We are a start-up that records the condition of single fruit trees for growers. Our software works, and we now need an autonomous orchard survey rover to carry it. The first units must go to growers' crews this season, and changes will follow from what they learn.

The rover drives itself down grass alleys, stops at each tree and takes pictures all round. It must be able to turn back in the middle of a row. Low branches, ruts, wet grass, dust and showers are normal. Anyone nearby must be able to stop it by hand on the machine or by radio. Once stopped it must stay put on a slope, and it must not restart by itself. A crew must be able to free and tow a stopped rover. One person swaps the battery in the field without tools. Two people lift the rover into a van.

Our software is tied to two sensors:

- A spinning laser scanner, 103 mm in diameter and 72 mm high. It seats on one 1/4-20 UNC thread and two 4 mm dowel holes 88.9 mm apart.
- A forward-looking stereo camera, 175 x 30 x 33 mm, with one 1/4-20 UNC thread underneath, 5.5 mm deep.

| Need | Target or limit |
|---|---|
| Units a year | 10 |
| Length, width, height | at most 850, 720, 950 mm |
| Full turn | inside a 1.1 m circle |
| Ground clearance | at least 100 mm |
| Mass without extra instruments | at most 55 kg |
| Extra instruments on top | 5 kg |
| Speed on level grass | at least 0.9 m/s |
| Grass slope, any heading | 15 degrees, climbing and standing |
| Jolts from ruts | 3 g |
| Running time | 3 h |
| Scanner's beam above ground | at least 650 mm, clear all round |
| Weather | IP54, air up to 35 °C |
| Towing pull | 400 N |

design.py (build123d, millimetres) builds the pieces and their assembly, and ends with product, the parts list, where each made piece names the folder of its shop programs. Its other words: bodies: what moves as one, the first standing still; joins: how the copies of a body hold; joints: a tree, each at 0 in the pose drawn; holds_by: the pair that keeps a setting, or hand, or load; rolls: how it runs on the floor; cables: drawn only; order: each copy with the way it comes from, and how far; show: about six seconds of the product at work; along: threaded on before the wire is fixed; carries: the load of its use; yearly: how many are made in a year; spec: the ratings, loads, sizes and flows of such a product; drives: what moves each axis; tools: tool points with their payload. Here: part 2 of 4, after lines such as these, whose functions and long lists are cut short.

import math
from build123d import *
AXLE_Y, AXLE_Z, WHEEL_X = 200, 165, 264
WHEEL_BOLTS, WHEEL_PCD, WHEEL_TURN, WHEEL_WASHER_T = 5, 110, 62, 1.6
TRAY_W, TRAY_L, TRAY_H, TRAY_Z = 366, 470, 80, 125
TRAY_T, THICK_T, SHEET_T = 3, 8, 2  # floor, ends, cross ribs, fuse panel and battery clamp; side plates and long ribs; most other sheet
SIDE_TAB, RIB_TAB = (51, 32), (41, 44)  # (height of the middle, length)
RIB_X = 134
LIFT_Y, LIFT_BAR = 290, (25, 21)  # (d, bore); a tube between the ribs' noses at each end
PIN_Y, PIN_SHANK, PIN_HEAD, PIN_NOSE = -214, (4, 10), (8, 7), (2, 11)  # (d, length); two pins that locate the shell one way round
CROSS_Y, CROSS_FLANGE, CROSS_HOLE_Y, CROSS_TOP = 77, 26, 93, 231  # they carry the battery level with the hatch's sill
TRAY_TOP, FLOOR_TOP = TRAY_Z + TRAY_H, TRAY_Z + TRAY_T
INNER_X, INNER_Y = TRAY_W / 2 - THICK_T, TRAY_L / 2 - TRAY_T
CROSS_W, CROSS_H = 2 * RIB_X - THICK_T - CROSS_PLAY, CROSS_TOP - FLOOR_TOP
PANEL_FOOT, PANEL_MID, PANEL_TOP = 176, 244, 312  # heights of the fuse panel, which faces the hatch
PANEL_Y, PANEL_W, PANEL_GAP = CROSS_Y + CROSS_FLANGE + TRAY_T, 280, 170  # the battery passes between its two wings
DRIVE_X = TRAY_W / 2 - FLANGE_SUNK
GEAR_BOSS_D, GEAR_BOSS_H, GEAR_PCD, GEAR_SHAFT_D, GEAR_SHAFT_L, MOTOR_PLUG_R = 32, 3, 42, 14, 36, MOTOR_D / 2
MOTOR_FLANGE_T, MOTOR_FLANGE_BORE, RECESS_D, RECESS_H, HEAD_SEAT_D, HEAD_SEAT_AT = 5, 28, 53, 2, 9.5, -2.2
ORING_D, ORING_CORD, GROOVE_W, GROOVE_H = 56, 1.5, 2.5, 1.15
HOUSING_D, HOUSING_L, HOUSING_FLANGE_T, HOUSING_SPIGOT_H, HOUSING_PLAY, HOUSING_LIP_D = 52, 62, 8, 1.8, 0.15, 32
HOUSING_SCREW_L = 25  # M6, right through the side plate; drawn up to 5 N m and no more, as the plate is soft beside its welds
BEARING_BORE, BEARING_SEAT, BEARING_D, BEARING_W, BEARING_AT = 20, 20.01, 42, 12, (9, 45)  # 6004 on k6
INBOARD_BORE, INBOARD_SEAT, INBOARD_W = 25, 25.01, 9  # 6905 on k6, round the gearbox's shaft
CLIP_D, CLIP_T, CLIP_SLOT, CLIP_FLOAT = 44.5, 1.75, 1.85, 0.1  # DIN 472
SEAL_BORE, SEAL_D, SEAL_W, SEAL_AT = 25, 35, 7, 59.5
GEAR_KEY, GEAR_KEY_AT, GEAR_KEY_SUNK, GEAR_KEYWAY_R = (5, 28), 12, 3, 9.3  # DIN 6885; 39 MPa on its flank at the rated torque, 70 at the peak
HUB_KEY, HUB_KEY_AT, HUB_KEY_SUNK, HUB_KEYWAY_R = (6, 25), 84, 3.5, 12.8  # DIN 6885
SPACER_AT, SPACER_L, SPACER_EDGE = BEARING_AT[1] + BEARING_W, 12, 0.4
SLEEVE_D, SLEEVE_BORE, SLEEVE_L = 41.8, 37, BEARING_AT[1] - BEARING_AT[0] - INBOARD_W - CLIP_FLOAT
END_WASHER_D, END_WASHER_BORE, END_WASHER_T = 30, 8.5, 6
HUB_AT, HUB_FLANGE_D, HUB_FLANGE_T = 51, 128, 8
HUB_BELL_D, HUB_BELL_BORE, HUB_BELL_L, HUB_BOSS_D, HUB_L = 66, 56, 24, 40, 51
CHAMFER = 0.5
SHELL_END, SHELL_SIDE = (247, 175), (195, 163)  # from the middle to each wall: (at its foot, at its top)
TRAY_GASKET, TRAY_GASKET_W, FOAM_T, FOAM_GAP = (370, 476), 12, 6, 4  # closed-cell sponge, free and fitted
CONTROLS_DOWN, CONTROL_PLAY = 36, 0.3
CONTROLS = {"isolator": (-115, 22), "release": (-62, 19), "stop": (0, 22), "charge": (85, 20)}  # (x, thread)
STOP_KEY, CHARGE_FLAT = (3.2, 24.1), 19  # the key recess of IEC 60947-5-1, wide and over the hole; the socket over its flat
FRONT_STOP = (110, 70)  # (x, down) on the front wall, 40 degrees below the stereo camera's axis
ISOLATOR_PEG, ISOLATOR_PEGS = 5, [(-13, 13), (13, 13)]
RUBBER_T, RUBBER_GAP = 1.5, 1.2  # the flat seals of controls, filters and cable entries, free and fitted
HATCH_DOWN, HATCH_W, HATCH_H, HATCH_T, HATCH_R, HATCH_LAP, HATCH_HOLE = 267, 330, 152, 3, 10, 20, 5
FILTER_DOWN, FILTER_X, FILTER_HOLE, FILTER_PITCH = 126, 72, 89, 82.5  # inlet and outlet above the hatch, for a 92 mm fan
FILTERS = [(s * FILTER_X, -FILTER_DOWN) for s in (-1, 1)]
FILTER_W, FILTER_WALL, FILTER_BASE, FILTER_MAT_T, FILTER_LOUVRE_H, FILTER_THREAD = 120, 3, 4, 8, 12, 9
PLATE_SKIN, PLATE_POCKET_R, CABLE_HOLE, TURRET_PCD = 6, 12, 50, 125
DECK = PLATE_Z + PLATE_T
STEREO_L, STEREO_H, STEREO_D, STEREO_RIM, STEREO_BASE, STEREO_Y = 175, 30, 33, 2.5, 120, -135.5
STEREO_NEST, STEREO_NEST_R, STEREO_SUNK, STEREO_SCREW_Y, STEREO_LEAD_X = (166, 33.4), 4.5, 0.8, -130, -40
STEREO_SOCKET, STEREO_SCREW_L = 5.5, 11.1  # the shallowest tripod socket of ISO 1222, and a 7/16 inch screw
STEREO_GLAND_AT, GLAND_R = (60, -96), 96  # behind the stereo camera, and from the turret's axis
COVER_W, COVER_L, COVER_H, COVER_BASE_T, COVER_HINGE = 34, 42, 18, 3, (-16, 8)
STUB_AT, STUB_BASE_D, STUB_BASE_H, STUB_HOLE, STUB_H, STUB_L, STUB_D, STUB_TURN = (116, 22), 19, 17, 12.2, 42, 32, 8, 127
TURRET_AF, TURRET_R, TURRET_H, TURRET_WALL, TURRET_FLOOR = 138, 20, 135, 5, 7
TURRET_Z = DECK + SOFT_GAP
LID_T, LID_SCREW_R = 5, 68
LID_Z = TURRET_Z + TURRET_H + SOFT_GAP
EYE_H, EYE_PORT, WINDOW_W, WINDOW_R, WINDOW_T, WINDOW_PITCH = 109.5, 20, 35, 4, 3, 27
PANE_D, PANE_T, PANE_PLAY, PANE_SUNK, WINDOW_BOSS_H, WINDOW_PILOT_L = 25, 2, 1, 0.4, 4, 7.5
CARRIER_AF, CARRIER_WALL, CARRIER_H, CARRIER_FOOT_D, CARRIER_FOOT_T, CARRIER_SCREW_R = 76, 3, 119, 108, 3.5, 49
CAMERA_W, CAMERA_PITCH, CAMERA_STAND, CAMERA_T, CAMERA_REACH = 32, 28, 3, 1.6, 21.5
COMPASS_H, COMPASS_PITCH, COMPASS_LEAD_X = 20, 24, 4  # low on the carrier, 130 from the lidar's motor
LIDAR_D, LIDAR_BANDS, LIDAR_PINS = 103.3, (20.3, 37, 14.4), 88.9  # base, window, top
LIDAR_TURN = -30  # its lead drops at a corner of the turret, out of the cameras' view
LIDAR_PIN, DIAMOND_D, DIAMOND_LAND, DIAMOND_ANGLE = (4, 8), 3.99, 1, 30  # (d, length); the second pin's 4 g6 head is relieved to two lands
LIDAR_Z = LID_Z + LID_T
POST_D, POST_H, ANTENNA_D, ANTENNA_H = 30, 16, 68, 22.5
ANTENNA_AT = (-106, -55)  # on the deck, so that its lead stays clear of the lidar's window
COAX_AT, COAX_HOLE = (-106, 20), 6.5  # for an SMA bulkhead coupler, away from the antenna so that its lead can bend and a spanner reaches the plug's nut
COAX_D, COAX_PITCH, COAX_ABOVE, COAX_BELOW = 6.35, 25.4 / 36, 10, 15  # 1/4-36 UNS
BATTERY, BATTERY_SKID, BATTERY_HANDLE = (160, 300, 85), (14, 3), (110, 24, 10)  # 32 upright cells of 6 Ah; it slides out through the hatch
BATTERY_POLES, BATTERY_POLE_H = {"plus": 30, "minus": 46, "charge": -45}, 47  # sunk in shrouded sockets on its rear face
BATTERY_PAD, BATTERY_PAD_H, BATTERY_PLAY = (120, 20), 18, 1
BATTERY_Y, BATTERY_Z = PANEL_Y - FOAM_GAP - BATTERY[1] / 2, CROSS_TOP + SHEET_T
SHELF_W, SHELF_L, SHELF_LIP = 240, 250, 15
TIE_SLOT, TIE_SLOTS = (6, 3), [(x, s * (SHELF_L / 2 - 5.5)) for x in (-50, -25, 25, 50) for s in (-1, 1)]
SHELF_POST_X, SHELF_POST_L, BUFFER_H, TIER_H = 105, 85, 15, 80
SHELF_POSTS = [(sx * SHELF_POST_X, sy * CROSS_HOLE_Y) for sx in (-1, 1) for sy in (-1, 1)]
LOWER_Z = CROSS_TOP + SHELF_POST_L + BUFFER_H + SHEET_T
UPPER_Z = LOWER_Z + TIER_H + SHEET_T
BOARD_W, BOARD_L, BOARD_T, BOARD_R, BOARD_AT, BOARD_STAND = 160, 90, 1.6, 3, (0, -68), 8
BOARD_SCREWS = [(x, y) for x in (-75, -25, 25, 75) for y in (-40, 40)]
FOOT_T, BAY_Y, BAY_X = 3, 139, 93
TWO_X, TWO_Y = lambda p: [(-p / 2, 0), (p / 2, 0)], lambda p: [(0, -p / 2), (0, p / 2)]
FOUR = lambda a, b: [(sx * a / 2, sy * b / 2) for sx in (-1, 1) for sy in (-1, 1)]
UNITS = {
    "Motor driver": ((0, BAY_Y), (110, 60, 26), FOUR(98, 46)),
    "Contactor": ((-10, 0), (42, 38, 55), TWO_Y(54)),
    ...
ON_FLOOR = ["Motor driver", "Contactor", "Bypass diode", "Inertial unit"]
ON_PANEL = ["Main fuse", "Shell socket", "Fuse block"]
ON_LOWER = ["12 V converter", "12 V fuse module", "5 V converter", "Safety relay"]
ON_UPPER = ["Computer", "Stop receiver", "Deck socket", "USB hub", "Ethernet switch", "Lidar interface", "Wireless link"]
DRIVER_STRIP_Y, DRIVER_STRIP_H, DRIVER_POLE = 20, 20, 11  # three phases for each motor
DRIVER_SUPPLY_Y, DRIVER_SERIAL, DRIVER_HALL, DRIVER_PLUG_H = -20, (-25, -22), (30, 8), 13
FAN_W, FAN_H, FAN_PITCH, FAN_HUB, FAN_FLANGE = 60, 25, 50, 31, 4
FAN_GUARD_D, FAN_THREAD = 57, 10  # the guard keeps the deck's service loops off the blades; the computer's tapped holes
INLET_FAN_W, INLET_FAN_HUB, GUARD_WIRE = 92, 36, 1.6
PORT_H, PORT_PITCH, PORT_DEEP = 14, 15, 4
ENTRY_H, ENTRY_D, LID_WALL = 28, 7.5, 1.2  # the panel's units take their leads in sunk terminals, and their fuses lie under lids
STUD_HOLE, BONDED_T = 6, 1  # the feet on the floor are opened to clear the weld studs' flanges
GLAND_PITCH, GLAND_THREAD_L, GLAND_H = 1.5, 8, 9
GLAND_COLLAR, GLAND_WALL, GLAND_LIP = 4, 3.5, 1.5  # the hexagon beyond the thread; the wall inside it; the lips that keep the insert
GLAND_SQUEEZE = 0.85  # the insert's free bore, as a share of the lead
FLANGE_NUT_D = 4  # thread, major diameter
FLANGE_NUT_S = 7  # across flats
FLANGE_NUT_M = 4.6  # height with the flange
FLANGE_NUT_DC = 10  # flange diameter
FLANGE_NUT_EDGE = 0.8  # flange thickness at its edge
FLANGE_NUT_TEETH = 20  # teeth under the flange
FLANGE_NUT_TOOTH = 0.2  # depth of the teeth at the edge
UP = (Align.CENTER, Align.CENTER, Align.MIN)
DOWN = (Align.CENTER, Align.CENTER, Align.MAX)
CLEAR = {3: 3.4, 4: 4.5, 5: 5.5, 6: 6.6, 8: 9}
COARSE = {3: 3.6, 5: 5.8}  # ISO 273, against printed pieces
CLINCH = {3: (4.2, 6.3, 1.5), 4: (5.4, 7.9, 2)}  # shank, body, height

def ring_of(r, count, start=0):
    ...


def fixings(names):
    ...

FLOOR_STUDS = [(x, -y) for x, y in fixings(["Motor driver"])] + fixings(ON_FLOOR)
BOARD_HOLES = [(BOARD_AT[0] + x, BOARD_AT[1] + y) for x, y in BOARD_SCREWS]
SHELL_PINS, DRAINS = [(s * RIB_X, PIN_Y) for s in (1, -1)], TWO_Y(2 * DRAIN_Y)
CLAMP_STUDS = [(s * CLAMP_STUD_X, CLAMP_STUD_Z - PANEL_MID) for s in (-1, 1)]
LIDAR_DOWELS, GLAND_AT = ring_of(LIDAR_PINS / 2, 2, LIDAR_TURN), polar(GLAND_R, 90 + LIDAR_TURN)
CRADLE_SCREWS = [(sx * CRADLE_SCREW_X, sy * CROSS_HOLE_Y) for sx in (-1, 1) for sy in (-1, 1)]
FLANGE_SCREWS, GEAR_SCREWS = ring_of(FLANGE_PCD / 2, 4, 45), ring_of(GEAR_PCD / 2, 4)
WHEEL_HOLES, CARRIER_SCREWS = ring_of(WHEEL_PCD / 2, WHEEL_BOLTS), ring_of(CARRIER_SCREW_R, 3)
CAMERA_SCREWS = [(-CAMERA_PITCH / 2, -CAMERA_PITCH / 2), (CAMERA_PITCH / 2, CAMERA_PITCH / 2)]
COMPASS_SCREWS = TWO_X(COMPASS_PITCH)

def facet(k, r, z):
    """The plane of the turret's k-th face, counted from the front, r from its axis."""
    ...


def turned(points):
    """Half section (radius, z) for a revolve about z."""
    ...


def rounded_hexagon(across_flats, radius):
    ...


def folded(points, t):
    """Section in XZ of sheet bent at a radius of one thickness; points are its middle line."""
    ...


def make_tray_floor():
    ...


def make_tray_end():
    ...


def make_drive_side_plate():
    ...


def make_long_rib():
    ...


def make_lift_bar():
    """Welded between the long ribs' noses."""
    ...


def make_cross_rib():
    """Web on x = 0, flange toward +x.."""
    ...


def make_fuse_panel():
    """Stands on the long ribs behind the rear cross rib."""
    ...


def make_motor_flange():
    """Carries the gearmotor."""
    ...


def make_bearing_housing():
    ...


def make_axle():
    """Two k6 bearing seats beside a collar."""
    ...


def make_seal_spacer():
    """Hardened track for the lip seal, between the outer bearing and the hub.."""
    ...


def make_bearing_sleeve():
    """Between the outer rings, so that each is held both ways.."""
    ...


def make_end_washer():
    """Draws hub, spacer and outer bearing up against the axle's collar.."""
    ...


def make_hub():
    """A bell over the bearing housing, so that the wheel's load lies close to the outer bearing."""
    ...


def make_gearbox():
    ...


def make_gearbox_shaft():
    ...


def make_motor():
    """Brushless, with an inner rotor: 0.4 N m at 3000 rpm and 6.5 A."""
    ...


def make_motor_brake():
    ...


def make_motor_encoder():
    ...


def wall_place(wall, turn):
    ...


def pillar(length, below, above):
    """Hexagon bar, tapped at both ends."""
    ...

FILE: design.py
def make_window_frame():
    with BuildPart() as frame:
        with BuildSketch():
            RectangleRounded(WINDOW_W, WINDOW_W, WINDOW_R)
            Circle(EYE_PORT / 2, mode=Mode.SUBTRACT)
            with GridLocations(WINDOW_PITCH, WINDOW_PITCH, 2, 2):
                Circle(2.8 / 2, mode=Mode.SUBTRACT)
        extrude(amount=WINDOW_T)
    return frame.part


def make_window():
    with BuildPart() as pane:
        Cylinder(PANE_D / 2, PANE_T, align=DOWN)
    return pane.part


def make_camera_carrier():
    """Holds the six cameras at 60 degrees to each other, and the compass.."""
    eye = EYE_H - TURRET_FLOOR
    with BuildPart() as carrier:
        Cylinder(CARRIER_FOOT_D / 2, CARRIER_FOOT_T, align=UP)
        extrude(rounded_hexagon(CARRIER_AF, 5), CARRIER_H)
        extrude(rounded_hexagon(CARRIER_AF - 2 * CARRIER_WALL, 2), CARRIER_H - 5, mode=Mode.SUBTRACT)
        with BuildSketch(*[facet(k, CARRIER_AF / 2, eye) for k in range(6)]):
            with Locations(*FOUR(CAMERA_PITCH, CAMERA_PITCH)):
                Circle(2.5)
        with BuildSketch(facet(0, CARRIER_AF / 2, COMPASS_H)):
            with Locations(*COMPASS_SCREWS):
                Circle(2.5)
        extrude(amount=CAMERA_STAND)
        with BuildSketch(*[facet(k, CARRIER_AF / 2 + CAMERA_STAND, eye) for k in range(6)]):
            RectangleRounded(18, 14, 3)
            with Locations(*CAMERA_SCREWS):
                Circle(1.7 / 2)
        with BuildSketch(*[facet(k, CARRIER_AF / 2 + CAMERA_STAND, eye - 58) for k in range(1, 6)]):
            SlotOverall(64, 28, rotation=90)
        with BuildSketch(facet(0, CARRIER_AF / 2 + CAMERA_STAND, COMPASS_H)):
            with Locations(*COMPASS_SCREWS):
                Circle(1.7 / 2)
            with Locations((COMPASS_LEAD_X, 0)):
                Circle(4)
        extrude(amount=-CAMERA_STAND - CARRIER_WALL, mode=Mode.SUBTRACT)
        with Locations(*CARRIER_SCREWS):
            Hole(COARSE[3] / 2, CARRIER_FOOT_T)
    return carrier.part


def make_antenna_post():
    with BuildPart() as post:
        Cylinder(POST_D / 2, POST_H, align=UP)
        chamfer(post.edges(), CHAMFER)
        Hole(6 / 2)
    return post.part


# Shelves and controller

def shelf(holes):
    """Top face on z = 0, lips down.."""
    x, z = (SHELF_W - SHEET_T) / 2, -SHEET_T / 2
    with BuildPart() as sheet:
        extrude(folded([(-x, -SHELF_LIP), (-x, z), (x, z), (x, -SHELF_LIP)], SHEET_T), SHELF_L / 2, both=True)
        with Locations(*SHELF_POSTS):
            Hole(CLEAR[4] / 2)
        with Locations(*holes):
            Hole(CLINCH[3][0] / 2)
        with BuildSketch():
            with Locations(*TIE_SLOTS):
                SlotOverall(*TIE_SLOT)
        extrude(amount=-SHEET_T, mode=Mode.SUBTRACT)  # for the harness's cable ties
    return sheet.part


def make_lower_shelf():
    return shelf(fixings(ON_LOWER) + BOARD_HOLES)


def make_upper_shelf():
    return shelf(fixings(ON_UPPER))


def make_shelf_post():
    return pillar(SHELF_POST_L, 5, 4)


def make_controller_board():
    with BuildPart() as board:
        with BuildSketch():
            RectangleRounded(BOARD_W, BOARD_L, BOARD_R)
            with Locations(*BOARD_SCREWS):
                Circle(3.2 / 2, mode=Mode.SUBTRACT)
        extrude(amount=BOARD_T)
    return board.part


# Bought sensors

def make_lidar_base():
    with BuildPart() as base:
        Cylinder(LIDAR_D / 2, LIDAR_BANDS[0], align=UP)
        fillet(base.edges().group_by(Axis.Z)[0], 1.5)
        with Locations(Location((0, LIDAR_D / 2 - 2, 10), (-90, 0, 0))):
            Cylinder(5.5, 8, align=UP)  # cable outlet
        Cylinder(6.35 / 2, 8, align=UP, mode=Mode.SUBTRACT)  # 1/4-20 UNC
        with Locations(*TWO_X(LIDAR_PINS)):
            Cylinder(4.05 / 2, 6.5, align=UP, mode=Mode.SUBTRACT)
        with Locations((0, 0, LIDAR_BANDS[0])):
            Hole(10.05, 8)
    return base.part


def make_lidar_window():
    with BuildPart() as window:
        Cylinder(LIDAR_D / 2 - 0.6, LIDAR_BANDS[1], align=UP)
        Hole(LIDAR_D / 2 - 3)
    return window.part


def make_lidar_top():
    with BuildPart() as top:
        Cylinder(LIDAR_D / 2, LIDAR_BANDS[2], align=UP)
        fillet(top.edges().group_by(Axis.Z)[-1], 2.5)
    return top.part


def make_lidar_rotor():
    with BuildPart() as rotor:
        with Locations((0, 0, -8)):
            Cylinder(10, 10, align=UP)
        with Locations((0, 0, 1)):
            Cylinder(44, LIDAR_BANDS[1] - 2, align=UP)
        with Locations((0, -44, LIDAR_BANDS[1] / 2)):
            Box(70, 24, 28, mode=Mode.SUBTRACT)
        with BuildSketch(Plane.XZ.offset(32)):
            with Locations(*[(s * 14, LIDAR_BANDS[1] / 2) for s in (-1, 1)]):
                Circle(12)  # sending and receiving lenses
        extrude(amount=3)
    return rotor.part


def make_antenna():
    r = ANTENNA_D / 2
    with BuildPart() as antenna:
        with BuildSketch(Plane.XZ):
            with BuildLine():
                Polyline((r, 16), (r, 10.5), (r - 7, 6.5), (POST_D / 2 + 0.5, 5), (POST_D / 2 + 0.5, 0), (3, 0), (3, -10), (0, -10), (0, ANTENNA_H))
                TangentArc((0, ANTENNA_H), (r, 16), tangent=(1, 0))
            make_face()
        revolve(axis=Axis.Z)
        with Locations((-r, 0, 12)):
            Box(12, 10, 16, mode=Mode.SUBTRACT)
    return antenna.part


def make_antenna_lamp():
    with BuildPart() as lamp:
        with Locations((-ANTENNA_D / 2 + 3, 0, 12)):
            Box(6, 10, 13)
        fillet(lamp.edges().filter_by(Axis.Y).group_by(Axis.X)[0], 2)
    return lamp.part


def make_stereo_camera():
    """Looks along +z."""
    with BuildPart() as case:
        with BuildSketch():
            SlotOverall(STEREO_L, STEREO_H)
        extrude(amount=STEREO_D / 2, both=True)
        fillet(case.edges().group_by(Axis.Z)[0], 3)
        fillet(case.edges().group_by(Axis.Z)[-1], 1)
        with BuildSketch(Plane.XY.offset(STEREO_D / 2)):
            SlotOverall(STEREO_L - 2 * STEREO_RIM, STEREO_H - 2 * STEREO_RIM)
        extrude(amount=-3, mode=Mode.SUBTRACT)
        with Locations(Location((0, -STEREO_H / 2, STEREO_Y - STEREO_SCREW_Y), (90, 0, 0))):
            Hole(6.35 / 2, STEREO_SOCKET)  # 1/4-20 UNC
    return case.part


def make_stereo_face():
    with BuildPart() as face:
        with BuildSketch():
            SlotOverall(STEREO_L - 2 * STEREO_RIM, STEREO_H - 2 * STEREO_RIM)
        extrude(amount=-3)
        with Locations(*TWO_X(STEREO_BASE)):
            CounterSinkHole(5, 7.5, counter_sink_angle=120)
    return face.part


def make_stereo_lens():
    with BuildPart() as lens:
        with Locations((0, 0, -3)):
            Cylinder(5, 2, align=UP)
        fillet(lens.edges().group_by(Axis.Z)[-1], 1.2)
    return lens.part


def make_camera():
    """Board camera with an M12 x 0.5 lens, looking along +z."""
    with BuildPart() as camera:
        Box(CAMERA_W, CAMERA_W, CAMERA_T, align=UP)
        Box(16, 16, 9, align=UP)
        Box(10, 6, 4, align=DOWN)
        Cylinder(6, 15, align=UP)
        with Locations((0, 0, CAMERA_REACH)):
            Cylinder(7.5, 7, align=DOWN)
            CounterSinkHole(3, 6, 2, 130)
        with Locations(*FOUR(CAMERA_PITCH, CAMERA_PITCH)):
            Hole(2.4 / 2)
    return camera.part


def make_compass():
    with BuildPart() as compass:
        Box(30, 18, CAMERA_T, align=UP)
        Box(14, 14, 5, align=UP)
        with Locations(*COMPASS_SCREWS):
            Hole(2.4 / 2)
    return compass.part


# Bought controls and sockets; each seats on its panel at z = 0

def make_switch_body():
    y, z = COVER_HINGE
    with BuildPart() as body:
        with BuildSketch():
            RectangleRounded(COVER_W, COVER_L, 2)
        extrude(amount=COVER_BASE_T)
        with BuildSketch(Plane.YZ.offset(COVER_W / 2 - 4), Plane.YZ.offset(-COVER_W / 2)):
            with Locations((y, z)):
                Circle(5)
                Rectangle(10, z - 1, align=(Align.CENTER, Align.MAX))
        extrude(amount=4)
        with Locations(Location((0, y, z), (0, 90, 0))):
            Cylinder(1.5, COVER_W)  # hinge pin
        Cylinder(9, 6, align=UP)
        Cylinder(6.5, 9, align=UP)
        Cylinder(25 / 2, RUBBER_GAP, align=UP, mode=Mode.SUBTRACT)  # recess for its seal
        Cylinder(8, RUBBER_GAP, align=UP)
        Cylinder(8, 24, align=DOWN)
    return body.part


def make_switch_cover():
    y, z = COVER_HINGE
    front, back, rib = y + 5.5, COVER_L / 2, 0.7
    with BuildPart() as cover:
        with Locations((0, (front + back) / 2, COVER_BASE_T)):
            Box(COVER_W - 2 * rib, back - front, COVER_H - COVER_BASE_T, align=UP)
        fillet(cover.edges().group_by(Axis.Z)[-1] + cover.edges().filter_by(Axis.Z), 2.5)
        with BuildSketch(Plane.YZ):
            with Locations(((front + back) / 2, z + 1.5)):
                SlotOverall(27, 1.6, rotation=20)  # slanting rib on each cheek
        extrude(amount=COVER_W / 2, both=True)
        with Locations((0, (front + back) / 2, COVER_BASE_T)):
            Box(COVER_W - 2 * rib - 3, back - front - 2.5, COVER_H - COVER_BASE_T - 1.5, align=UP, mode=Mode.SUBTRACT)
        with BuildSketch(Plane.YZ):
            with Locations((y, z)):
                Circle(4.5)
                Rectangle(6.5, 4.5, align=Align.MIN)
        extrude(amount=COVER_W / 2 - 4.2, both=True)
        with BuildSketch(*[Plane.YZ.offset(x) for x in (-4, 4)]):
            Polygon((y, z + 4), (front + 0.5, z + 4), (front + 0.5, COVER_H - 2), align=None)  # webs from the knuckle to the lid
        extrude(amount=0.6, both=True)
        with Locations(Location((0, y, z), (0, 90, 0))):
            Cylinder(5, 2, mode=Mode.SUBTRACT)  # groove round the knuckle
            Cylinder(3.3, 2)
            Cylinder(1.6, COVER_W, mode=Mode.SUBTRACT)
    return cover.part


def make_panel_nut(d, across_flats, height):
    with BuildPart() as nut:
        with BuildSketch():
            RegularPolygon(across_flats / 2, 6, major_radius=False)
            Circle(d / 2, mode=Mode.SUBTRACT)
        extrude(amount=-height)
    return nut.part


def make_stub_base():
    with BuildPart() as base:
        Cylinder(STUB_BASE_D / 2, STUB_BASE_H, align=UP)
        fillet(base.edges().group_by(Axis.Z)[-1], 2)
        Hole(17 / 2, RUBBER_GAP)  # recess for its seal
        Cylinder(12 / 2, RUBBER_GAP, align=UP)
        Cylinder(12 / 2, 14, align=DOWN)
    return base.part


def make_stub_antenna():
    with BuildPart() as stub:
        with BuildLine(Plane.XZ):
            FilletPolyline((0, STUB_BASE_H), (0, STUB_H), (STUB_L, STUB_H), radius=6)
        with BuildSketch(Plane.XY.offset(STUB_BASE_H)):
            Circle(STUB_D / 2)
        sweep()
        fillet(stub.faces().sort_by(Axis.X)[-1].edges(), 2.5)
        with Locations((0, 0, STUB_BASE_H)):
            Cylinder(12 / 2, 2, align=UP)
    return stub.part


def make_gland_half(d):
    """Two alike clip together round the insert, and are then screwed into the plate.."""
    r, pocket = d / 2, d / 2 - GLAND_WALL
    with BuildPart() as half:
        with BuildSketch():
            RegularPolygon(r + GLAND_COLLAR, 6, major_radius=False)
        extrude(amount=GLAND_H)
        chamfer(half.edges().group_by(Axis.Z)[-1], 1)
        Hole(r + GLAND_COLLAR - CHAMFER, RUBBER_GAP)
        with Locations((0, 0, RUBBER_GAP)):
            Cylinder(r, GLAND_THREAD_L + RUBBER_GAP, align=DOWN)
        chamfer(half.edges().group_by(Axis.Z)[0], 0.7)
        Hole(pocket - GLAND_LIP)
        Cylinder(pocket, GLAND_H - GLAND_LIP, align=UP, mode=Mode.SUBTRACT)
        split(bisect_by=Plane.XZ)
    return half.part


def make_gland_insert(d, lead):
    """Slit on one side to take the lead."""
    with BuildPart() as insert:
        Cylinder(d / 2 - GLAND_WALL, GLAND_H - GLAND_LIP, align=UP)
        Cylinder(d / 2 - GLAND_WALL - GLAND_LIP, GLAND_H, align=UP)
        Hole(GLAND_SQUEEZE * lead / 2)
    return insert.part


def make_gland_seal(d):
    return make_sleeve(d, d + 2 * (GLAND_COLLAR - 1), RUBBER_T)


def make_coax_socket():
    """The antenna's lead is screwed on above the deck, and the radio's below it.."""
    with BuildPart() as socket:
        with BuildSketch():
            RegularPolygon(11 / 2, 6, major_radius=False, rotation=10)
        extrude(amount=3)
        Hole(10 / 2, RUBBER_GAP)
        Cylinder(COAX_D / 2, COAX_ABOVE, align=UP)
        Cylinder(COAX_D / 2, COAX_BELOW, align=DOWN)
        with Locations((0, 0, COAX_ABOVE), (0, 0, -COAX_BELOW)):
            Hole(4.6 / 2, 2)
    return socket.part


def make_stop_body():
    with BuildPart() as body:
        Cylinder(30 / 2, 11, align=UP)
        fillet(body.edges().group_by(Axis.Z)[-1], 1.2)
        Hole(29 / 2, RUBBER_GAP)
        Cylinder(22 / 2, 13, align=DOWN)
        Cylinder(22 / 2, RUBBER_GAP, align=UP)
        with Locations((0, 0, -SHEET_T)):
            Box(STOP_KEY[0] - 0.2, STOP_KEY[1] - 22 / 2 - CONTROL_PLAY, SHEET_T - 0.4, align=(Align.CENTER, Align.MIN, Align.MIN))
        with Locations((0, 0, 11)):
            Hole(9.15, 5.8)
    return body.part


def make_stop_head():
    with BuildPart() as head:
        with Locations((0, 0, 20)):
            Cylinder(20, 19, align=UP)
        fillet(head.edges().group_by(Axis.Z)[-1], 9.5)
        with Locations((0, 0, 10.2)):
            Cylinder(9, 12, align=UP)
    return head.part


def make_stop_nut():
    with BuildPart() as nut:
        with Locations((0, 0, -SHEET_T - 3)):
            Cylinder(29 / 2, 6)
            with PolarLocations(29 / 2, 12):
                Cylinder(1.45, 6, mode=Mode.SUBTRACT)
        Hole(22 / 2)
    return nut.part


def make_stop_contacts():
    with BuildPart() as contacts:
        with Locations((0, 0, -13)):
            Box(29.5, 29.5, 6, align=DOWN)
            with GridLocations(10, 0, 2, 1):
                Box(9.7, 38, 34, align=DOWN)
    return contacts.part


ISOLATOR_STUDS = [(-11, -30, -26), (11, -30, -26)]


def make_isolator_body():
    with BuildPart() as body:
        with Locations((0, 0, -SHEET_T)):
            Box(44, 44, 36, align=DOWN)
        fillet(body.edges().filter_by(Axis.Z), 4)
        with BuildSketch(Plane.XY.offset(-SHEET_T)):
            RectangleRounded(41, 41, 2.5)
        extrude(amount=-RUBBER_GAP, mode=Mode.SUBTRACT)
        Cylinder(22 / 2, 20)
        with Locations(*[(x, y, -0.2) for x, y in ISOLATOR_PEGS]):
            Cylinder(ISOLATOR_PEG / 2, 4, align=DOWN)
        with Locations(*[Location(p, (90, 0, 0)) for p in ISOLATOR_STUDS]):
            Cylinder(4, 9, align=DOWN)
        with Locations((0, 0, 10)):
            Hole(6.05, 12)
        Cylinder(8.05, 4.1, mode=Mode.SUBTRACT)  # the spindle's collar
    return body.part


def make_isolator_boot():
    """Stretched over a stud and its lug; z runs from the stud's tip down the lead."""
    with BuildPart() as boot:
        revolve(turned([(3.7, -8), (6, -8), (6, 4), (4.5, 14), (3.5, 14), (3.5, 4), (3.7, 0)]), Axis.Z)
    return boot.part


def make_isolator_seal():
    with BuildPart() as seal:
        with BuildSketch():
            RectangleRounded(39, 39, 2)
            Circle(22 / 2, mode=Mode.SUBTRACT)
            with Locations(*ISOLATOR_PEGS):
                Circle(ISOLATOR_PEG / 2, mode=Mode.SUBTRACT)
        extrude(amount=RUBBER_T)
    return seal.part


def make_isolator_spindle():
    with BuildPart() as spindle:
        Cylinder(8, 4)
        Cylinder(6, 13, align=UP)
        Box(6, 6, 23, align=UP)
    return spindle.part


def make_isolator_knob():
    with BuildPart() as knob:
        with BuildSketch(Plane.XY.offset(13)):
            Circle(10)
            SlotOverall(44, 8)
        extrude(amount=14)
        Box(5.95, 5.95, 23, align=UP, mode=Mode.SUBTRACT)  # tight on the spindle
    return knob.part


def make_charge_socket():
    """Its three pairs of contacts are sleeves, deep in the insulator: charge, brake release and pilot."""
    with BuildPart() as socket:
        with Locations((0, 0, -SHEET_T)):
            Cylinder(28 / 2, 3, align=DOWN)
            Hole(26 / 2, RUBBER_GAP)
            Cylinder(20 / 2, 13, align=UP)
            Cylinder(20 / 2, 8.5, align=DOWN)
        with Locations((0, 20 / 2 - CHARGE_FLAT, -SHEET_T)):
            Box(20, 2, 13, align=(Align.CENTER, Align.MAX, Align.MIN), mode=Mode.SUBTRACT)
        with Locations((0, 0, 11)):
            Hole(16.5 / 2, 9)
            Cylinder(13.5 / 2, 9, align=DOWN)
            with Locations(*ring_of(4.2, 6)):
                Hole(2.2 / 2, 9)
            with Locations((0, 13.5 / 2)):
                Box(2, 3, 9, align=DOWN, mode=Mode.SUBTRACT)  # keyway for the plug
    return socket.part


def make_charge_cap():
    with BuildPart() as cap:
        with Locations((0, 0, 3)):
            Cylinder(24 / 2, 10, align=UP)
            chamfer(cap.edges().group_by(Axis.Z)[-1], 1)
            Hole(20 / 2, 8)
        with Locations((0, 0, 13)):
            Cylinder(2, 1, align=UP)
        with Locations((0, 0, 14)):
            Cylinder(3, 1, align=UP)  # button for the tether
    return cap.part


def make_charge_tether():
    low, high = 2.5, 13.5
    with BuildPart() as tether:
        extrude(folded([(0, low), (24, low), (24, high), (0, high)], 1), 2, both=True)
        for z, d, bore in ((low, 24, 20.2), (high, 8, 4.2)):
            with Locations((0, 0, z)):
                Cylinder(d / 2, 1)
                Cylinder(bore / 2, 1, mode=Mode.SUBTRACT)
    return tether.part


RELEASE_TRAVEL = 2.5


def make_release_body():
    with BuildPart() as body:
        Cylinder(23 / 2, 2, align=UP)
        chamfer(body.edges().group_by(Axis.Z)[-1], CHAMFER)
        Hole(22 / 2, RUBBER_GAP)
        with Locations((0, 0, 2)):
            Cylinder(19 / 2, 32, align=DOWN)
            Hole(14.6 / 2, 6 + RELEASE_TRAVEL)
    return body.part


def make_release_head():
    with BuildPart() as head:
        with Locations((0, 0, 2)):
            Cylinder(14.5 / 2, 6, align=DOWN)
        fillet(head.edges().group_by(Axis.Z)[-1], CHAMFER)
    return head.part


def make_vent():
    """Drain and breather; the slot in its thread is level with the floor."""
    with BuildPart() as vent:
        with BuildSketch():
            RegularPolygon(8, 6, major_radius=False)
        extrude(amount=3)
        Cylinder(7.5, 6, align=UP)
        Cylinder(12 / 2, 10, align=DOWN)
        with Locations((0, 0, -10)):
            Cylinder(3.5, 15, align=UP, mode=Mode.SUBTRACT)
        with Locations((0, 0, -TRAY_T)):
            Box(12, 2, 1.5, align=DOWN, mode=Mode.SUBTRACT)
        with Locations((0, 0, 5)):
            Box(15, 2, 1.5, align=DOWN, mode=Mode.SUBTRACT)
    return vent.part


def make_vent_nut():
    with BuildPart() as nut:
        add(make_panel_nut(12, 16, 5))
        with PolarLocations(0, 3, angular_range=180):
            Box(20, 2, 1.5, align=DOWN, mode=Mode.SUBTRACT)  # water passes under it
    return nut.part


def square_ring(outside, width, radius):
    with BuildSketch(mode=Mode.PRIVATE) as ring:
        RectangleRounded(outside, outside, radius)
        RectangleRounded(outside - 2 * width, outside - 2 * width, 3, mode=Mode.SUBTRACT)
    return ring.sketch


def make_filter_frame():
    with BuildPart() as frame:
        with BuildSketch():
            RectangleRounded(FILTER_W, FILTER_W, 6)
            Circle(FILTER_HOLE / 2, mode=Mode.SUBTRACT)
        extrude(amount=FILTER_BASE)
        extrude(square_ring(FILTER_W, FILTER_WALL, 6), FILTER_BASE + FILTER_MAT_T)
        extrude(square_ring(FILTER_W - 4, 6, 5), RUBBER_GAP, mode=Mode.SUBTRACT)
        with Locations(*FOUR(FILTER_PITCH, FILTER_PITCH)):
            Cylinder(4.5, FILTER_BASE + FILTER_MAT_T, align=UP)
            Hole(4 / 2, FILTER_THREAD)
    return frame.part


def make_filter_seal():
    with BuildPart() as seal:
        extrude(square_ring(FILTER_W - 6, 4, 5), RUBBER_T)
    return seal.part


def make_filter_mat():
    with BuildPart() as mat:
        with BuildSketch():
            RectangleRounded(FILTER_W - 2 * FILTER_WALL, FILTER_W - 2 * FILTER_WALL, 3)
            with Locations(*FOUR(FILTER_PITCH, FILTER_PITCH)):
                Circle(4.5, mode=Mode.SUBTRACT)
        extrude(amount=FILTER_MAT_T)
    return mat.part

def make_filter_louvre():
    with BuildPart() as louvre:
        extrude(square_ring(FILTER_W, FILTER_WALL, 6), FILTER_LOUVRE_H)
        with GridLocations(0, 10, 1, 11), Locations((0, 0, FILTER_LOUVRE_H / 2)):
            Box(FILTER_W - FILTER_WALL, 1.5, 14, rotation=(45, 0, 0))
    return louvre.part


# Bought power parts and electronics

def make_battery():
    """Its terminals lie in two shrouded sockets, under the handle on its rear face."""
    (w, l, h), (skid_w, skid_h), (span, out, bar) = BATTERY, BATTERY_SKID, BATTERY_HANDLE
    power = (BATTERY_POLES["plus"] + BATTERY_POLES["minus"]) / 2
    rear = Plane.XZ.offset(-l / 2)
    with BuildPart() as battery:
        with Locations((0, 0, skid_h)):
            Box(w, l, h - skid_h, align=UP)
        fillet(battery.edges().filter_by(Axis.Z), 6)
        chamfer(battery.edges().group_by(Axis.Z)[-1], 2)
        with BuildSketch():
            with Locations(*TWO_X(w - 2 * skid_w)):
                SlotOverall(l - skid_w, skid_w, rotation=90)
        extrude(amount=skid_h)
        with BuildSketch(Plane.XY.offset(h - 4)):
            with Locations((0, l / 2)):
                RectangleRounded(span, 2 * out, bar)
                RectangleRounded(span - 2 * bar, 2 * out - bar, bar / 2, mode=Mode.SUBTRACT)
        extrude(amount=-bar)
        for x, size in ((power, (38, 18)), (BATTERY_POLES["charge"], (18, 12))):
            with BuildSketch(rear):
                with Locations((x, BATTERY_POLE_H)):
                    RectangleRounded(*[v + 4 for v in size], 3)
                    RectangleRounded(*size, 1, mode=Mode.SUBTRACT)
            extrude(amount=-10)
        with BuildSketch(rear):
            with Locations(*[(x, BATTERY_POLE_H) for x in BATTERY_POLES.values()]):
                Circle(ENTRY_D / 2)
        extrude(amount=PORT_DEEP, mode=Mode.SUBTRACT)
    return battery.part


def unit_case(name, ports=(), top_ports=(), entries=(), fins=0):
    """A case with feet. ports: (x, side) on the front (-1) or rear (1) face; top_ports: (x, y); entries: (x, y) on any side face."""
    _, (w, l, h), holes = UNITS[name]
    with BuildPart() as case:
        Box(w, l, h, align=UP)
        fillet(case.edges().filter_by(Axis.Z), 3)
        with BuildSketch():
            for x, y in holes:
                with Locations((x - math.copysign(5, x), y) if abs(x) > w / 2 else (x, y - math.copysign(5, y))):
                    SlotOverall(20, 10, rotation=0 if abs(x) > w / 2 else 90)
            with Locations(*holes):
                Circle((STUD_HOLE if name in ON_FLOOR else CLEAR[3]) / 2, mode=Mode.SUBTRACT)
        extrude(amount=FOOT_T)
        for x, side in ports:
            with Locations((x, side * l / 2, PORT_H)):
                Box(12, 2 * PORT_DEEP, 8, mode=Mode.SUBTRACT)
        for x, y in top_ports:
            with Locations((x, y, h)):
                Box(7, 12, 2 * PORT_DEEP, mode=Mode.SUBTRACT)
        for x, y in entries:
            with Locations(Location((x, y, ENTRY_H), (0, 90, 0) if abs(x) == w / 2 else (90, 0, 0))):
                Cylinder(ENTRY_D / 2, 2 * PORT_DEEP, mode=Mode.SUBTRACT)
        if fins:
            with Locations((0, 0, h)):
                with GridLocations(w / (fins + 1), 0, fins, 1):
                    Box(w / (fins + 1) / 2, l - 30, 16, mode=Mode.SUBTRACT)
    return case.part


def row(count, pitch=PORT_PITCH):
    return [pitch * (k - (count - 1) / 2) for k in range(count)]


def make_driver_sink():
    _, (w, l, h), holes = UNITS["Motor driver"]
    with BuildPart() as sink:
        Box(w, l, FOOT_T, align=UP)
        with Locations(*TWO_X(2 * 38)):
            Box(4, l, h, align=UP)
        with Locations(*TWO_X(w - 16)):
            with GridLocations(0, 6, 1, 6):
                Box(16, 1.5, h, align=UP)
        with Locations(*holes):
            Hole(STUD_HOLE / 2)
    return sink.part


def make_driver_board():
    with BuildPart() as board:
        with Locations((0, 0, FOOT_T)):
            Box(72, UNITS["Motor driver"][1][1] - 2, 4, align=UP)
        with Locations((0, DRIVER_STRIP_Y, FOOT_T)):
            Box(6 * DRIVER_POLE + 1, 14, DRIVER_STRIP_H - FOOT_T + 4, align=UP)
        with Locations((0, DRIVER_STRIP_Y, DRIVER_STRIP_H)):
            with GridLocations(DRIVER_POLE, 0, 6, 1):
                Box(DRIVER_POLE - 1.5, 14, 4, align=UP, mode=Mode.SUBTRACT)  # barrier strip
        with Locations(*[(x, y, FOOT_T) for x, y in TWO_X(18)]):
            Cylinder(8, 28, align=UP)  # capacitors
        for place, size in (((0, DRIVER_SUPPLY_Y), (2 * DRIVER_POLE + 1, 14)), (DRIVER_SERIAL, (14, 7)), *[((s * DRIVER_HALL[0], DRIVER_HALL[1]), (11, 6)) for s in (-1, 1)]):
            with Locations((*place, FOOT_T)):
                Box(*size, DRIVER_PLUG_H - FOOT_T, align=UP)  # supply, serial link and Hall sensors
    return board.part


CONTACTOR_STUDS, DIODE_STUDS, STUD_H = TWO_X(20), TWO_Y(20), 8
SOCKET_POLES = {"line": (10, -15), "load": (-10, -15), **{name: (x, 15) for name, x in zip(("fan", "charge", "stop", "release"), row(4, 10))}}
ENTRIES = {
    "Main fuse": {"in": (-28, 0), "out": (28, 0)},
    "Shell socket": {"line": (-12, -30), "auxiliary": (0, -30), "load": (12, -30), "fan": (-12, 30), "stop": (12, 30), "charge": (-23, -10)},
    "Fuse block": {**{name: (x, -35) for name, x in zip(("front minus", "drive rail", "rear minus", "plus"), row(4, 9))},
                   **{name: (x, 35) for name, x in zip(("precharge", "board", "12 V", "5 V", "fan"), row(5, 8))}}}
BLOCK_MINUS, BLOCK_FUSES = (0, -27), [(0, 8 + y) for y in row(5, 9)]
MAIN_LID, BLOCK_LID, LID_SEAT_H, LID_BARB = (40, 22, 15), (40, 50, 11), 3, 0.4


def with_studs(name, studs, **ports):
    with BuildPart() as unit:
        add(unit_case(name, **ports))
        with Locations(*[(x, y, UNITS[name][1][2]) for x, y in studs]):
            Cylinder(4, STUD_H, align=UP)
    return unit.part


def make_contactor():
    return with_studs("Contactor", CONTACTOR_STUDS, top_ports=[(0, -12)])


def make_bypass_diode():
    return with_studs("Bypass diode", DIODE_STUDS)


def lid_seat(w, l):
    """The step that a fuse lid snaps onto, with a round bead on two of its sides."""
    with BuildPart(mode=Mode.PRIVATE) as seat:
        with BuildSketch():
            RectangleRounded(w - 2 * LID_WALL, l - 2 * LID_WALL, 3 - LID_WALL)
        extrude(amount=LID_SEAT_H)
        with Locations(*[Location((0, y, LID_SEAT_H - 1), (0, 90, 0)) for _, y in TWO_Y(l - 2 * (LID_WALL + 0.8 - LID_BARB))]):
            Cylinder(0.8, 10)
    return seat.part


def make_main_fuse():
    with BuildPart() as holder:
        add(unit_case("Main fuse", entries=ENTRIES["Main fuse"].values()))
        with Locations((0, 0, UNITS["Main fuse"][1][2])):
            add(lid_seat(*MAIN_LID[:2]))
            Box(29, 9, LID_SEAT_H + 10, align=UP)  # the blade fuse
    return holder.part


def make_fuse_lid(w, l, h):
    with BuildPart() as lid:
        Box(w, l, h, align=UP)
        fillet(lid.edges().filter_by(Axis.Z), 3)
        offset(amount=-LID_WALL, openings=lid.faces().sort_by(Axis.Z)[0])
        add(lid_seat(w, l), mode=Mode.SUBTRACT)
    return lid.part


def make_shell_socket():
    w, l, h = UNITS["Shell socket"][1]
    with BuildPart() as socket:
        add(unit_case("Shell socket", top_ports=SOCKET_POLES.values(), entries=ENTRIES["Shell socket"].values()))
        with BuildSketch(Plane.XY.offset(h)):
            RectangleRounded(w, l, 3)
            RectangleRounded(w - 4, l - 4, 1, mode=Mode.SUBTRACT)
            with Locations((w / 2 - 4, 0)):
                Rectangle(6, 4)  # the shroud's key
        extrude(amount=6)
    return socket.part


def make_inertial_unit():
    return unit_case("Inertial unit", top_ports=[(0, 0)])


def make_fuse_block():
    h = UNITS["Fuse block"][1][2]
    with BuildPart() as block:
        add(unit_case("Fuse block", entries=ENTRIES["Fuse block"].values()))
        with Locations((*BLOCK_MINUS, h)):
            Hole(ENTRY_D / 2, PORT_DEEP)
        with Locations(*[(x, y, h) for x, y in BLOCK_FUSES]):
            Box(19, 5, LID_SEAT_H + 6, align=UP)  # the blade fuses
        with Locations((*BLOCK_FUSES[2], h)):
            add(lid_seat(*BLOCK_LID[:2]))
    return block.part


def make_fuse_module():
    return unit_case("12 V fuse module", top_ports=[(x, 0) for x in row(5, 12)])


def make_safety_relay():
    return unit_case("Safety relay", top_ports=[(35, -30)])


def make_deck_socket():
    return unit_case("Deck socket", top_ports=TWO_Y(20))


def make_converter_12():
    return unit_case("12 V converter", top_ports=TWO_Y(60), fins=9)


def make_converter_5():
    return unit_case("5 V converter", top_ports=TWO_Y(30))


def make_stop_receiver():
    return unit_case("Stop receiver", top_ports=TWO_Y(30))


def make_computer():
    with BuildPart() as computer:
        add(unit_case("Computer", ports=[(x, -1) for x in row(7)], fins=12))
        with Locations(*[(x, y, UNITS["Computer"][1][2]) for x, y in FOUR(FAN_PITCH, FAN_PITCH)]):
            Cylinder(5, 8, align=DOWN)
            Hole(4 / 2, FAN_THREAD)
    return computer.part


def make_usb_hub():
    return unit_case("USB hub", top_ports=[(x, 0) for x in row(9)])


def make_ethernet_switch():
    return unit_case("Ethernet switch", ports=[(x, 1) for x in row(3)], top_ports=[(0, -15)])


def make_lidar_interface():
    return unit_case("Lidar interface", ports=[(0, 1)], top_ports=TWO_Y(30))


def make_wireless_link():
    return unit_case("Wireless link", ports=[(0, 1)], top_ports=TWO_Y(30))


def make_fan_frame(w, hub, pitch):
    """Blows toward -z."""
    with BuildPart() as frame:
        with BuildSketch(Plane.XY, Plane.XY.offset(FAN_H - FAN_FLANGE)):
            RectangleRounded(w, w, 4)
        extrude(amount=FAN_FLANGE)
        Cylinder(w / 2 - 0.2, FAN_H, align=UP)
        Hole(w / 2 - 1.5)
        Cylinder(hub / 2, 3, align=UP)
        with PolarLocations((w + hub - 3) / 4, 3):
            Box((w - hub - 1) / 2, 3, 3, align=UP)
        Cylinder(4, 14, align=UP)
        with Locations(*FOUR(pitch, pitch)):
            Cylinder(4.5, FAN_H, align=UP)
            Hole(4.3 / 2)
    return frame.part


def make_fan_rotor(w, hub):
    with BuildPart() as rotor:
        with Locations((0, 0, 4)):
            Cylinder(hub / 2, FAN_H - 5, align=UP)
        with PolarLocations((w + hub - 9) / 4, 7):
            with Locations(Location((0, 0, 14), (50, 0, 0))):
                Box((w - hub - 3) / 2, 20, 1)
        Cylinder(4.05, 14, align=UP, mode=Mode.SUBTRACT)
    return rotor.part


def make_fan_guard(outside, pitch):
    with BuildPart() as guard:
        with BuildSketch():
            for d in range(outside, 10, -14):
                Circle(d / 2)
                Circle(d / 2 - GUARD_WIRE, mode=Mode.SUBTRACT)
            with PolarLocations(0, 2, 45, 180):
                Rectangle(pitch * math.sqrt(2), GUARD_WIRE)
            with Locations(*FOUR(pitch, pitch)):
                Circle(CLEAR[4] / 2 + GUARD_WIRE)
                Circle(CLEAR[4] / 2, mode=Mode.SUBTRACT)
        extrude(amount=-GUARD_WIRE)
    return guard.part


# Standard parts

def make_cap_screw(d, length, low=False):
    head, key = {3: (5.5, 2.5), 4: (7, 3), 5: (8.5, 4), 6: (10, 5), 8: (13, 6)}[d]
    height = 0.7 * d if low else d
    with BuildPart() as screw:
        Cylinder(head / 2, height, align=UP)
        chamfer(screw.edges().group_by(Axis.Z)[-1], d / 10)
        Cylinder(d / 2, length, align=DOWN)
        with BuildSketch(Plane.XY.offset(height)):
            RegularPolygon((key - 0.5 * low) / 2, 6, major_radius=False)
        extrude(amount=-0.55 * d, mode=Mode.SUBTRACT)
    return screw.part


def make_button_screw(d, length):
    head, height, key = {3: (5.7, 1.65, 2), 4: (7.6, 2.2, 2.5), 6: (10.5, 3.3, 4), 6.35: (11.1, 3.35, 3.97)}[d]
    with BuildPart() as screw:
        Cylinder(head / 2, height, align=UP)
        fillet(screw.edges().group_by(Axis.Z)[-1], 0.8 * height)
        Cylinder(d / 2, length, align=DOWN)
        with BuildSketch(Plane.XY.offset(height)):
            RegularPolygon(key / 2, 6, major_radius=False)
        extrude(amount=-0.65 * height, mode=Mode.SUBTRACT)
    return screw.part


def make_tapping_screw(d, length):
    with BuildPart() as screw:
        Cylinder(0.95 * d, 0.83 * d, align=UP)
        fillet(screw.edges().group_by(Axis.Z)[-1], 0.35 * d)
        with Locations((0, 0, 0.83 * d)):
            with PolarLocations(0, 2, angular_range=180):
                Box(d, 0.2 * d, 0.8 * d, mode=Mode.SUBTRACT)
        Cylinder(d / 2, length, align=DOWN)
        chamfer(screw.edges().group_by(Axis.Z)[0], 0.4 * d)
    return screw.part


def make_hex_bolt(d, length):
    with BuildPart() as bolt:
        with BuildSketch():
            RegularPolygon(13 / 2, 6, major_radius=False)
        extrude(amount=5.3)
        Cylinder(d / 2, length, align=DOWN)
        chamfer(bolt.edges().group_by(Axis.Z)[0], 0.6)
    return bolt.part


def make_wheel_nut():
    """ISO 7040 M8."""
    with BuildPart() as nut:
        with BuildSketch():
            RegularPolygon(13 / 2, 6, major_radius=False)
        extrude(amount=6.8)
        Cylinder(0.47 * 13, 9.2, align=UP)
        Hole(8 / 2)
    return nut.part


def make_knurled_nut():
    with BuildPart() as nut:
        Cylinder(8 / 2, 5.2, align=UP)
        with Locations((0, 0, 5.2)):
            Cylinder(16 / 2, 4, align=UP)
        Hole(4 / 2)
    return nut.part


def make_shell_pin():
    (shank, sunk), (head, straight), (tip, nose) = PIN_SHANK, PIN_HEAD, PIN_NOSE
    with BuildPart() as pin:
        revolve(turned([(0, -sunk), (shank / 2 - 0.4, -sunk), (shank / 2, 0.4 - sunk), (shank / 2, 0), (head / 2, 0), (head / 2, straight), (tip / 2, straight + nose), (0, straight + nose)]), Axis.Z)
    return pin.part


def make_sleeve(bore, d, length):
    """Washers, spacers, inserts, clinch standoffs and bearing rings."""
    with BuildPart() as sleeve:
        with BuildSketch():
            Circle(d / 2)
            Circle(bore / 2, mode=Mode.SUBTRACT)
        extrude(amount=length)
    return sleeve.part


def make_pin(d, length):
    """Dowels and clinch studs."""
    with BuildPart() as pin:
        Cylinder(d / 2, length, align=UP)
        chamfer(pin.edges().group_by(Axis.Z)[-1], d / 10)
    return pin.part


def make_diamond_pin():
    """Pressed in with its lands square to the line of the two pins, so that it takes up their difference in pitch.."""
    (d, length), slope = LIDAR_PIN, math.tan(math.radians(DIAMOND_ANGLE))
    tip = (math.sqrt(DIAMOND_D ** 2 - DIAMOND_LAND ** 2) + DIAMOND_LAND / slope) / 2
    with BuildPart() as pin:
        with BuildSketch():
            Circle(DIAMOND_D / 2)
            Polygon((tip * slope, 0), (0, tip), (-tip * slope, 0), (0, -tip), align=None, mode=Mode.INTERSECT)
        extrude(amount=length)
        add(make_pin(d, length), mode=Mode.INTERSECT)  # lead-in
        Cylinder(d / 2, LID_T, align=UP)  # shank
    return pin.part


def make_flange_nut_nut():
    up = (Align.CENTER, Align.CENTER, Align.MIN)
    with BuildPart() as nut:
        with BuildSketch():
            RegularPolygon(FLANGE_NUT_S / 2, 6, major_radius=False)
        extrude(amount=FLANGE_NUT_M)
        Cone(0.475 * FLANGE_NUT_S + 1.732 * FLANGE_NUT_M, 0.475 * FLANGE_NUT_S, FLANGE_NUT_M, align=up, mode=Mode.INTERSECT)  # takes the top corners off
        Cylinder(FLANGE_NUT_DC / 2, FLANGE_NUT_EDGE, align=up)
        with Locations((0, 0, FLANGE_NUT_EDGE)):
            Cone(FLANGE_NUT_DC / 2, FLANGE_NUT_S / 2, 0.22 * (FLANGE_NUT_DC - FLANGE_NUT_S), align=up)  # the flange slopes up to the flats
        Cylinder(FLANGE_NUT_D / 2, FLANGE_NUT_M, align=up, mode=Mode.SUBTRACT)
        Cone(0.55 * FLANGE_NUT_D, 0.5 * FLANGE_NUT_D, 0.05 * FLANGE_NUT_D, align=up, mode=Mode.SUBTRACT)
    # one gap between teeth: steep on the side that bites when the nut turns loose
    with BuildPart() as gap:
        for r in (0.3 * FLANGE_NUT_DC, 0.55 * FLANGE_NUT_DC):
            wide = 5.6 * r / FLANGE_NUT_TEETH
            with BuildSketch(Plane.YZ.offset(r)):
                Polygon((0, -0.01), (wide, -0.01), (0, 2 * FLANGE_NUT_TOOTH * r / FLANGE_NUT_DC), align=None)
        loft()
    with BuildPart() as cut:
        add(nut.part)
        with PolarLocations(0, FLANGE_NUT_TEETH):
            add(gap.part, mode=Mode.SUBTRACT)
    return cut.part


def make_weld_stud():
    with BuildPart() as stud:
        Cylinder(5.5 / 2, 1, align=UP)
        chamfer(stud.edges().group_by(Axis.Z)[-1], 0.25)
        Cylinder(3.54 / 2, 2, align=UP)
        with Locations((0, 0, 2)):
            Cylinder(4 / 2, 8, align=UP)
        chamfer(stud.edges().group_by(Axis.Z)[-1], 0.42)
    return stud.part


def make_seal_lip(bore, d):
    """The rubber of a bonded seal, which stands 0.15 out of its steel ring."""
    r, outer, lip = bore / 2, d / 2, 0.15
    crest = r + (outer - r) / 3
    with BuildPart() as seal:
        revolve(turned([(r, 0.3), (crest, -lip), (outer, 0), (outer, BONDED_T), (crest, BONDED_T + lip), (r, BONDED_T - 0.3)]), Axis.Z)
    return seal.part


def make_clinch_nut(d):
    shank, body, height = CLINCH[d]
    with BuildPart() as nut:
        Cylinder(body / 2, height, align=UP)
        Cylinder(shank / 2, 0.9, align=DOWN)
        Hole(d / 2)
    return nut.part


def make_standoff():
    with BuildPart() as standoff:
        with BuildSketch():
            RegularPolygon(7 / 2, 6, major_radius=False)
        extrude(amount=TIER_H)
        with Locations((0, 0, 0), (0, 0, TIER_H)):
            Hole(4 / 2, 10)
    return standoff.part


def make_buffer():
    with BuildPart() as buffer:
        Cylinder(15 / 2, BUFFER_H, align=UP)
        with Locations((0, 0, BUFFER_H / 2)):
            Cylinder(4 / 2, BUFFER_H + 20)
    return buffer.part


def make_key(width, length):
    with BuildPart() as key:
        with BuildSketch():
            SlotOverall(length, width)
        extrude(amount=width)
        chamfer(key.edges().filter_by(Plane.XY), width / 20)
    return key.part


def make_o_ring():
    with BuildPart() as ring:
        Torus((ORING_D + ORING_CORD) / 2, ORING_CORD / 2)
    return ring.part


def make_circlip():
    with BuildPart() as clip:
        with BuildSketch():
            Circle(CLIP_D / 2)
            with Locations((0, -0.8)):
                Circle(CLIP_D / 2 - 3.3, mode=Mode.SUBTRACT)
            with Locations(*[(s * 6, -18.3) for s in (-1, 1)]):
                Circle(2.5)
                Circle(1.25, mode=Mode.SUBTRACT)
            Rectangle(7.1, CLIP_D, align=(Align.CENTER, Align.MAX), mode=Mode.SUBTRACT)
        extrude(amount=CLIP_T)
    return clip.part


def make_lip_seal():
    r, outer = SEAL_BORE / 2, SEAL_D / 2
    with BuildPart() as seal:
        revolve(turned([(outer, 0), (outer, SEAL_W), (r + 1.5, SEAL_W), (r, SEAL_W - 0.4), (r + 1.4, 5), (r, 2), (r + 1.5, 0.5), (r + 2.4, 0.8),
                        (r + 2.4, 5), (outer - 1.3, 5), (outer - 1.3, 0)]), Axis.Z)
    return seal.part


# Places

CORNERS = [(1, -1), (-1, -1), (-1, 1), (1, 1)]
WHEELS = ["front left", "front right", "rear right", "rear left"]
DRIVES = [Plane((sx * DRIVE_X, sy * AXLE_Y, AXLE_Z), x_dir=(0, 0, 1), z_dir=(sx, 0, 0)).location for sx, sy in CORNERS]
SPOKES = [Pos(0, sy * AXLE_Y, AXLE_Z) * Rot(WHEEL_TURN, 0, 0) * Pos(0, -sy * AXLE_Y, -AXLE_Z) * drive for (_, sy), drive in zip(CORNERS, DRIVES)]
FLIP = Rot(180, 0, 0)
WALL = wall_place(SHELL_END, 0)
REAR = {name: WALL * Pos(x, -CONTROLS_DOWN) * Rot(0, 180, 0) for name, (x, _) in CONTROLS.items()}
STOPS = [REAR["stop"], wall_place(SHELL_END, 180) * Pos(FRONT_STOP[0], -FRONT_STOP[1]) * Rot(0, 180, 0)]
OUTSIDE = WALL * Rot(0, 180, 0)
HATCH_SEAT = OUTSIDE * Pos(0, -HATCH_DOWN)
HATCH = HATCH_SEAT * Pos(0, 0, FOAM_GAP)
INLET_FAN = OUTSIDE * Pos(*FILTERS[0], -SHEET_T - FAN_H)
PANEL = Plane((0, PANEL_Y, PANEL_MID), x_dir=(-1, 0, 0), z_dir=(0, 1, 0)).location
PADS = [Pos(0, BATTERY_Y + s * (BATTERY[1] / 2 + FOAM_GAP), CROSS_TOP + BATTERY_PAD_H) * Rot(90 * s, 0, 0) for s in (-1, 1)]
STEREO_GLAND, LIDAR_GLAND, COAX = Pos(*STEREO_GLAND_AT, DECK), Pos(*GLAND_AT, DECK), Pos(*COAX_AT, DECK)
SEAL_SEAT = Pos(0, 0, RUBBER_GAP - RUBBER_T)
STEREO = Pos(0, STEREO_Y, DECK - STEREO_SUNK + STEREO_H / 2) * Rot(90, 0, 0)
SENSOR_SEATS = [Pos(0, STEREO_SCREW_Y, DECK - PLATE_SKIN) * FLIP, Pos(0, 0, LID_Z) * FLIP]
ANTENNA = Pos(*ANTENNA_AT, DECK + POST_H) * Rot(0, 0, -20)
EYE_Z, CARRIER_Z = TURRET_Z + EYE_H, TURRET_Z + TURRET_FLOOR
COMPASS = facet(0, CARRIER_AF / 2 + CAMERA_STAND, CARRIER_Z + COMPASS_H).location
LIDAR_FOOT = Pos(0, 0, LIDAR_Z) * Rot(0, 0, LIDAR_TURN)
BASES = [(ON_FLOOR, Pos(0, 0, FLOOR_TOP)), (ON_PANEL, PANEL), (ON_LOWER, Pos(0, 0, LOWER_Z)), (ON_UPPER, Pos(0, 0, UPPER_Z))]
AT = {name: base * Pos(*UNITS[name][0]) for units, base in BASES for name in units}
DRIVERS = [Rot(0, 0, 180) * AT["Motor driver"], AT["Motor driver"]]
FAN = AT["Computer"] * Pos(0, 0, UNITS["Computer"][1][2])
BOARD_Z = LOWER_Z - SHEET_T + BOARD_STAND
SHELF_FIXINGS = [(x, y, LOWER_Z) for x, y in fixings(ON_LOWER)] + [(x, y, UPPER_Z) for x, y in fixings(ON_UPPER)]


def along(places, z):
    return [place * Pos(0, 0, z) for place in places]


def spread(places, spots, z):
    return [place * Pos(x, y, z) for place in places for x, y in spots]


def on(spots, z):
    return [Pos(x, y, z) for x, y in spots]


def facets(r, z):
    return [facet(k, r, z).location for k in range(6)]


def copies(piece, places, turn=Pos()):
    return [place * turn * piece for place in places]


if __name__ == "__main__":
    assembly = Compound(children=[
        Pos(0, 0, TRAY_Z) * make_tray_floor(),  # Tray floor-1
        *copies(make_tray_end(), [Rot(0, 0, a) for a in (0, 180)], Pos(0, -INNER_Y, TRAY_Z) * Rot(90, 0, 0)),  # Tray end
        *copies(make_drive_side_plate(), [Rot(0, 0, a) for a in (90, -90)], Pos(0, -TRAY_W / 2, TRAY_Z) * Rot(90, 0, 0)),  # Drive side plate
        *copies(make_long_rib(), on([(RIB_X, 0), (-RIB_X, 0)], TRAY_Z), Plane.YZ.location),  # Long rib
        *copies(make_lift_bar(), on([(0, -LIFT_Y), (0, LIFT_Y)], TRAY_Z + RIB_TAB[0]), Rot(0, 90, 0) * Pos(0, 0, -CROSS_W / 2)),  # Lift bar
        *copies(make_cross_rib(), [Rot(0, 0, a) for a in (-90, 90)], Pos(CROSS_Y, 0, FLOOR_TOP)),  # Cross rib
        *copies(make_weld_stud(), on(FLOOR_STUDS, FLOOR_TOP)),  # Floor stud
        *copies(make_pin(5, 12), on(SHELF_POSTS, CROSS_TOP - TRAY_T)),  # Post stud
        *copies(make_clinch_nut(4), on(CRADLE_SCREWS, CROSS_TOP - TRAY_T), FLIP),  # Cradle nut
        PANEL * make_fuse_panel(),  # Fuse panel-1
        *copies(make_clinch_nut(3), spread([PANEL], fixings(ON_PANEL), -TRAY_T), FLIP),  # Panel nut
        *copies(make_pin(4, 16), spread([PANEL], CLAMP_STUDS, -TRAY_T)),  # Clamp stud
        *copies(make_shell_pin(), on(SHELL_PINS, TRAY_TOP)),  # Shell pin
        *copies(make_vent(), on(DRAINS, TRAY_Z), FLIP),  # Vent
        *copies(make_vent_nut(), on(DRAINS, FLOOR_TOP), FLIP),  # Vent nut

        *copies(make_gearbox(), along(DRIVES, -THICK_T)),  # Gearbox
        *copies(make_motor(), along(DRIVES, -THICK_T)),  # Motor
        *copies(make_motor_brake(), along(DRIVES, -THICK_T)),  # Motor brake
        *copies(make_motor_encoder(), along(DRIVES, -THICK_T)),  # Motor encoder
        *copies(make_gearbox_shaft(), along(SPOKES, -THICK_T)),  # Gearbox shaft
        *copies(make_key(*GEAR_KEY), SPOKES, Pos(GEAR_SHAFT_D / 2 - GEAR_KEY_SUNK, 0, GEAR_KEY_AT) * Rot(0, 90, 0)),  # Gearbox key
        *copies(make_motor_flange(), DRIVES),  # Motor flange
        *copies(make_cap_screw(5, 12), spread(DRIVES, GEAR_SCREWS, HEAD_SEAT_AT)),  # Gearbox screw
        *copies(make_o_ring(), along(DRIVES, GROOVE_H / 2) + along(DRIVES, MOTOR_FLANGE_T + GROOVE_H / 2)),  # O-ring
        *copies(make_bearing_housing(), along(DRIVES, MOTOR_FLANGE_T)),  # Bearing housing
        *copies(make_cap_screw(6, HOUSING_SCREW_L), spread(DRIVES, FLANGE_SCREWS, MOTOR_FLANGE_T + HOUSING_FLANGE_T)),  # Housing screw
        *copies(make_sleeve(INBOARD_BORE, 31, INBOARD_W), along(DRIVES, BEARING_AT[0])),  # Inboard bearing inner ring
        *copies(make_sleeve(31.1, BEARING_D, INBOARD_W), along(DRIVES, BEARING_AT[0])),  # Inboard bearing outer ring
        *copies(make_sleeve(BEARING_BORE, 27, BEARING_W), along(DRIVES, BEARING_AT[1])),  # Bearing inner ring
        *copies(make_sleeve(27.1, BEARING_D, BEARING_W), along(DRIVES, BEARING_AT[1])),  # Bearing outer ring
        *copies(make_bearing_sleeve(), along(DRIVES, BEARING_AT[1] - SLEEVE_L)),  # Bearing sleeve
        *copies(make_circlip(), along(DRIVES, BEARING_AT[0] - CLIP_FLOAT - CLIP_T)),  # Circlip
        *copies(make_lip_seal(), along(DRIVES, SEAL_AT)),  # Lip seal
        *copies(make_axle(), SPOKES),  # Axle
        *copies(make_seal_spacer(), along(SPOKES, SPACER_AT)),  # Seal spacer
        *copies(make_key(*HUB_KEY), SPOKES, Pos(BEARING_BORE / 2 - HUB_KEY_SUNK, 0, HUB_KEY_AT) * Rot(0, 90, 0)),  # Hub key
        *copies(make_hub(), along(SPOKES, HUB_AT)),  # Hub
        *copies(make_end_washer(), along(SPOKES, HUB_AT + HUB_L)),  # End washer
        *copies(make_cap_screw(8, 25), along(SPOKES, HUB_AT + HUB_L + END_WASHER_T)),  # End screw
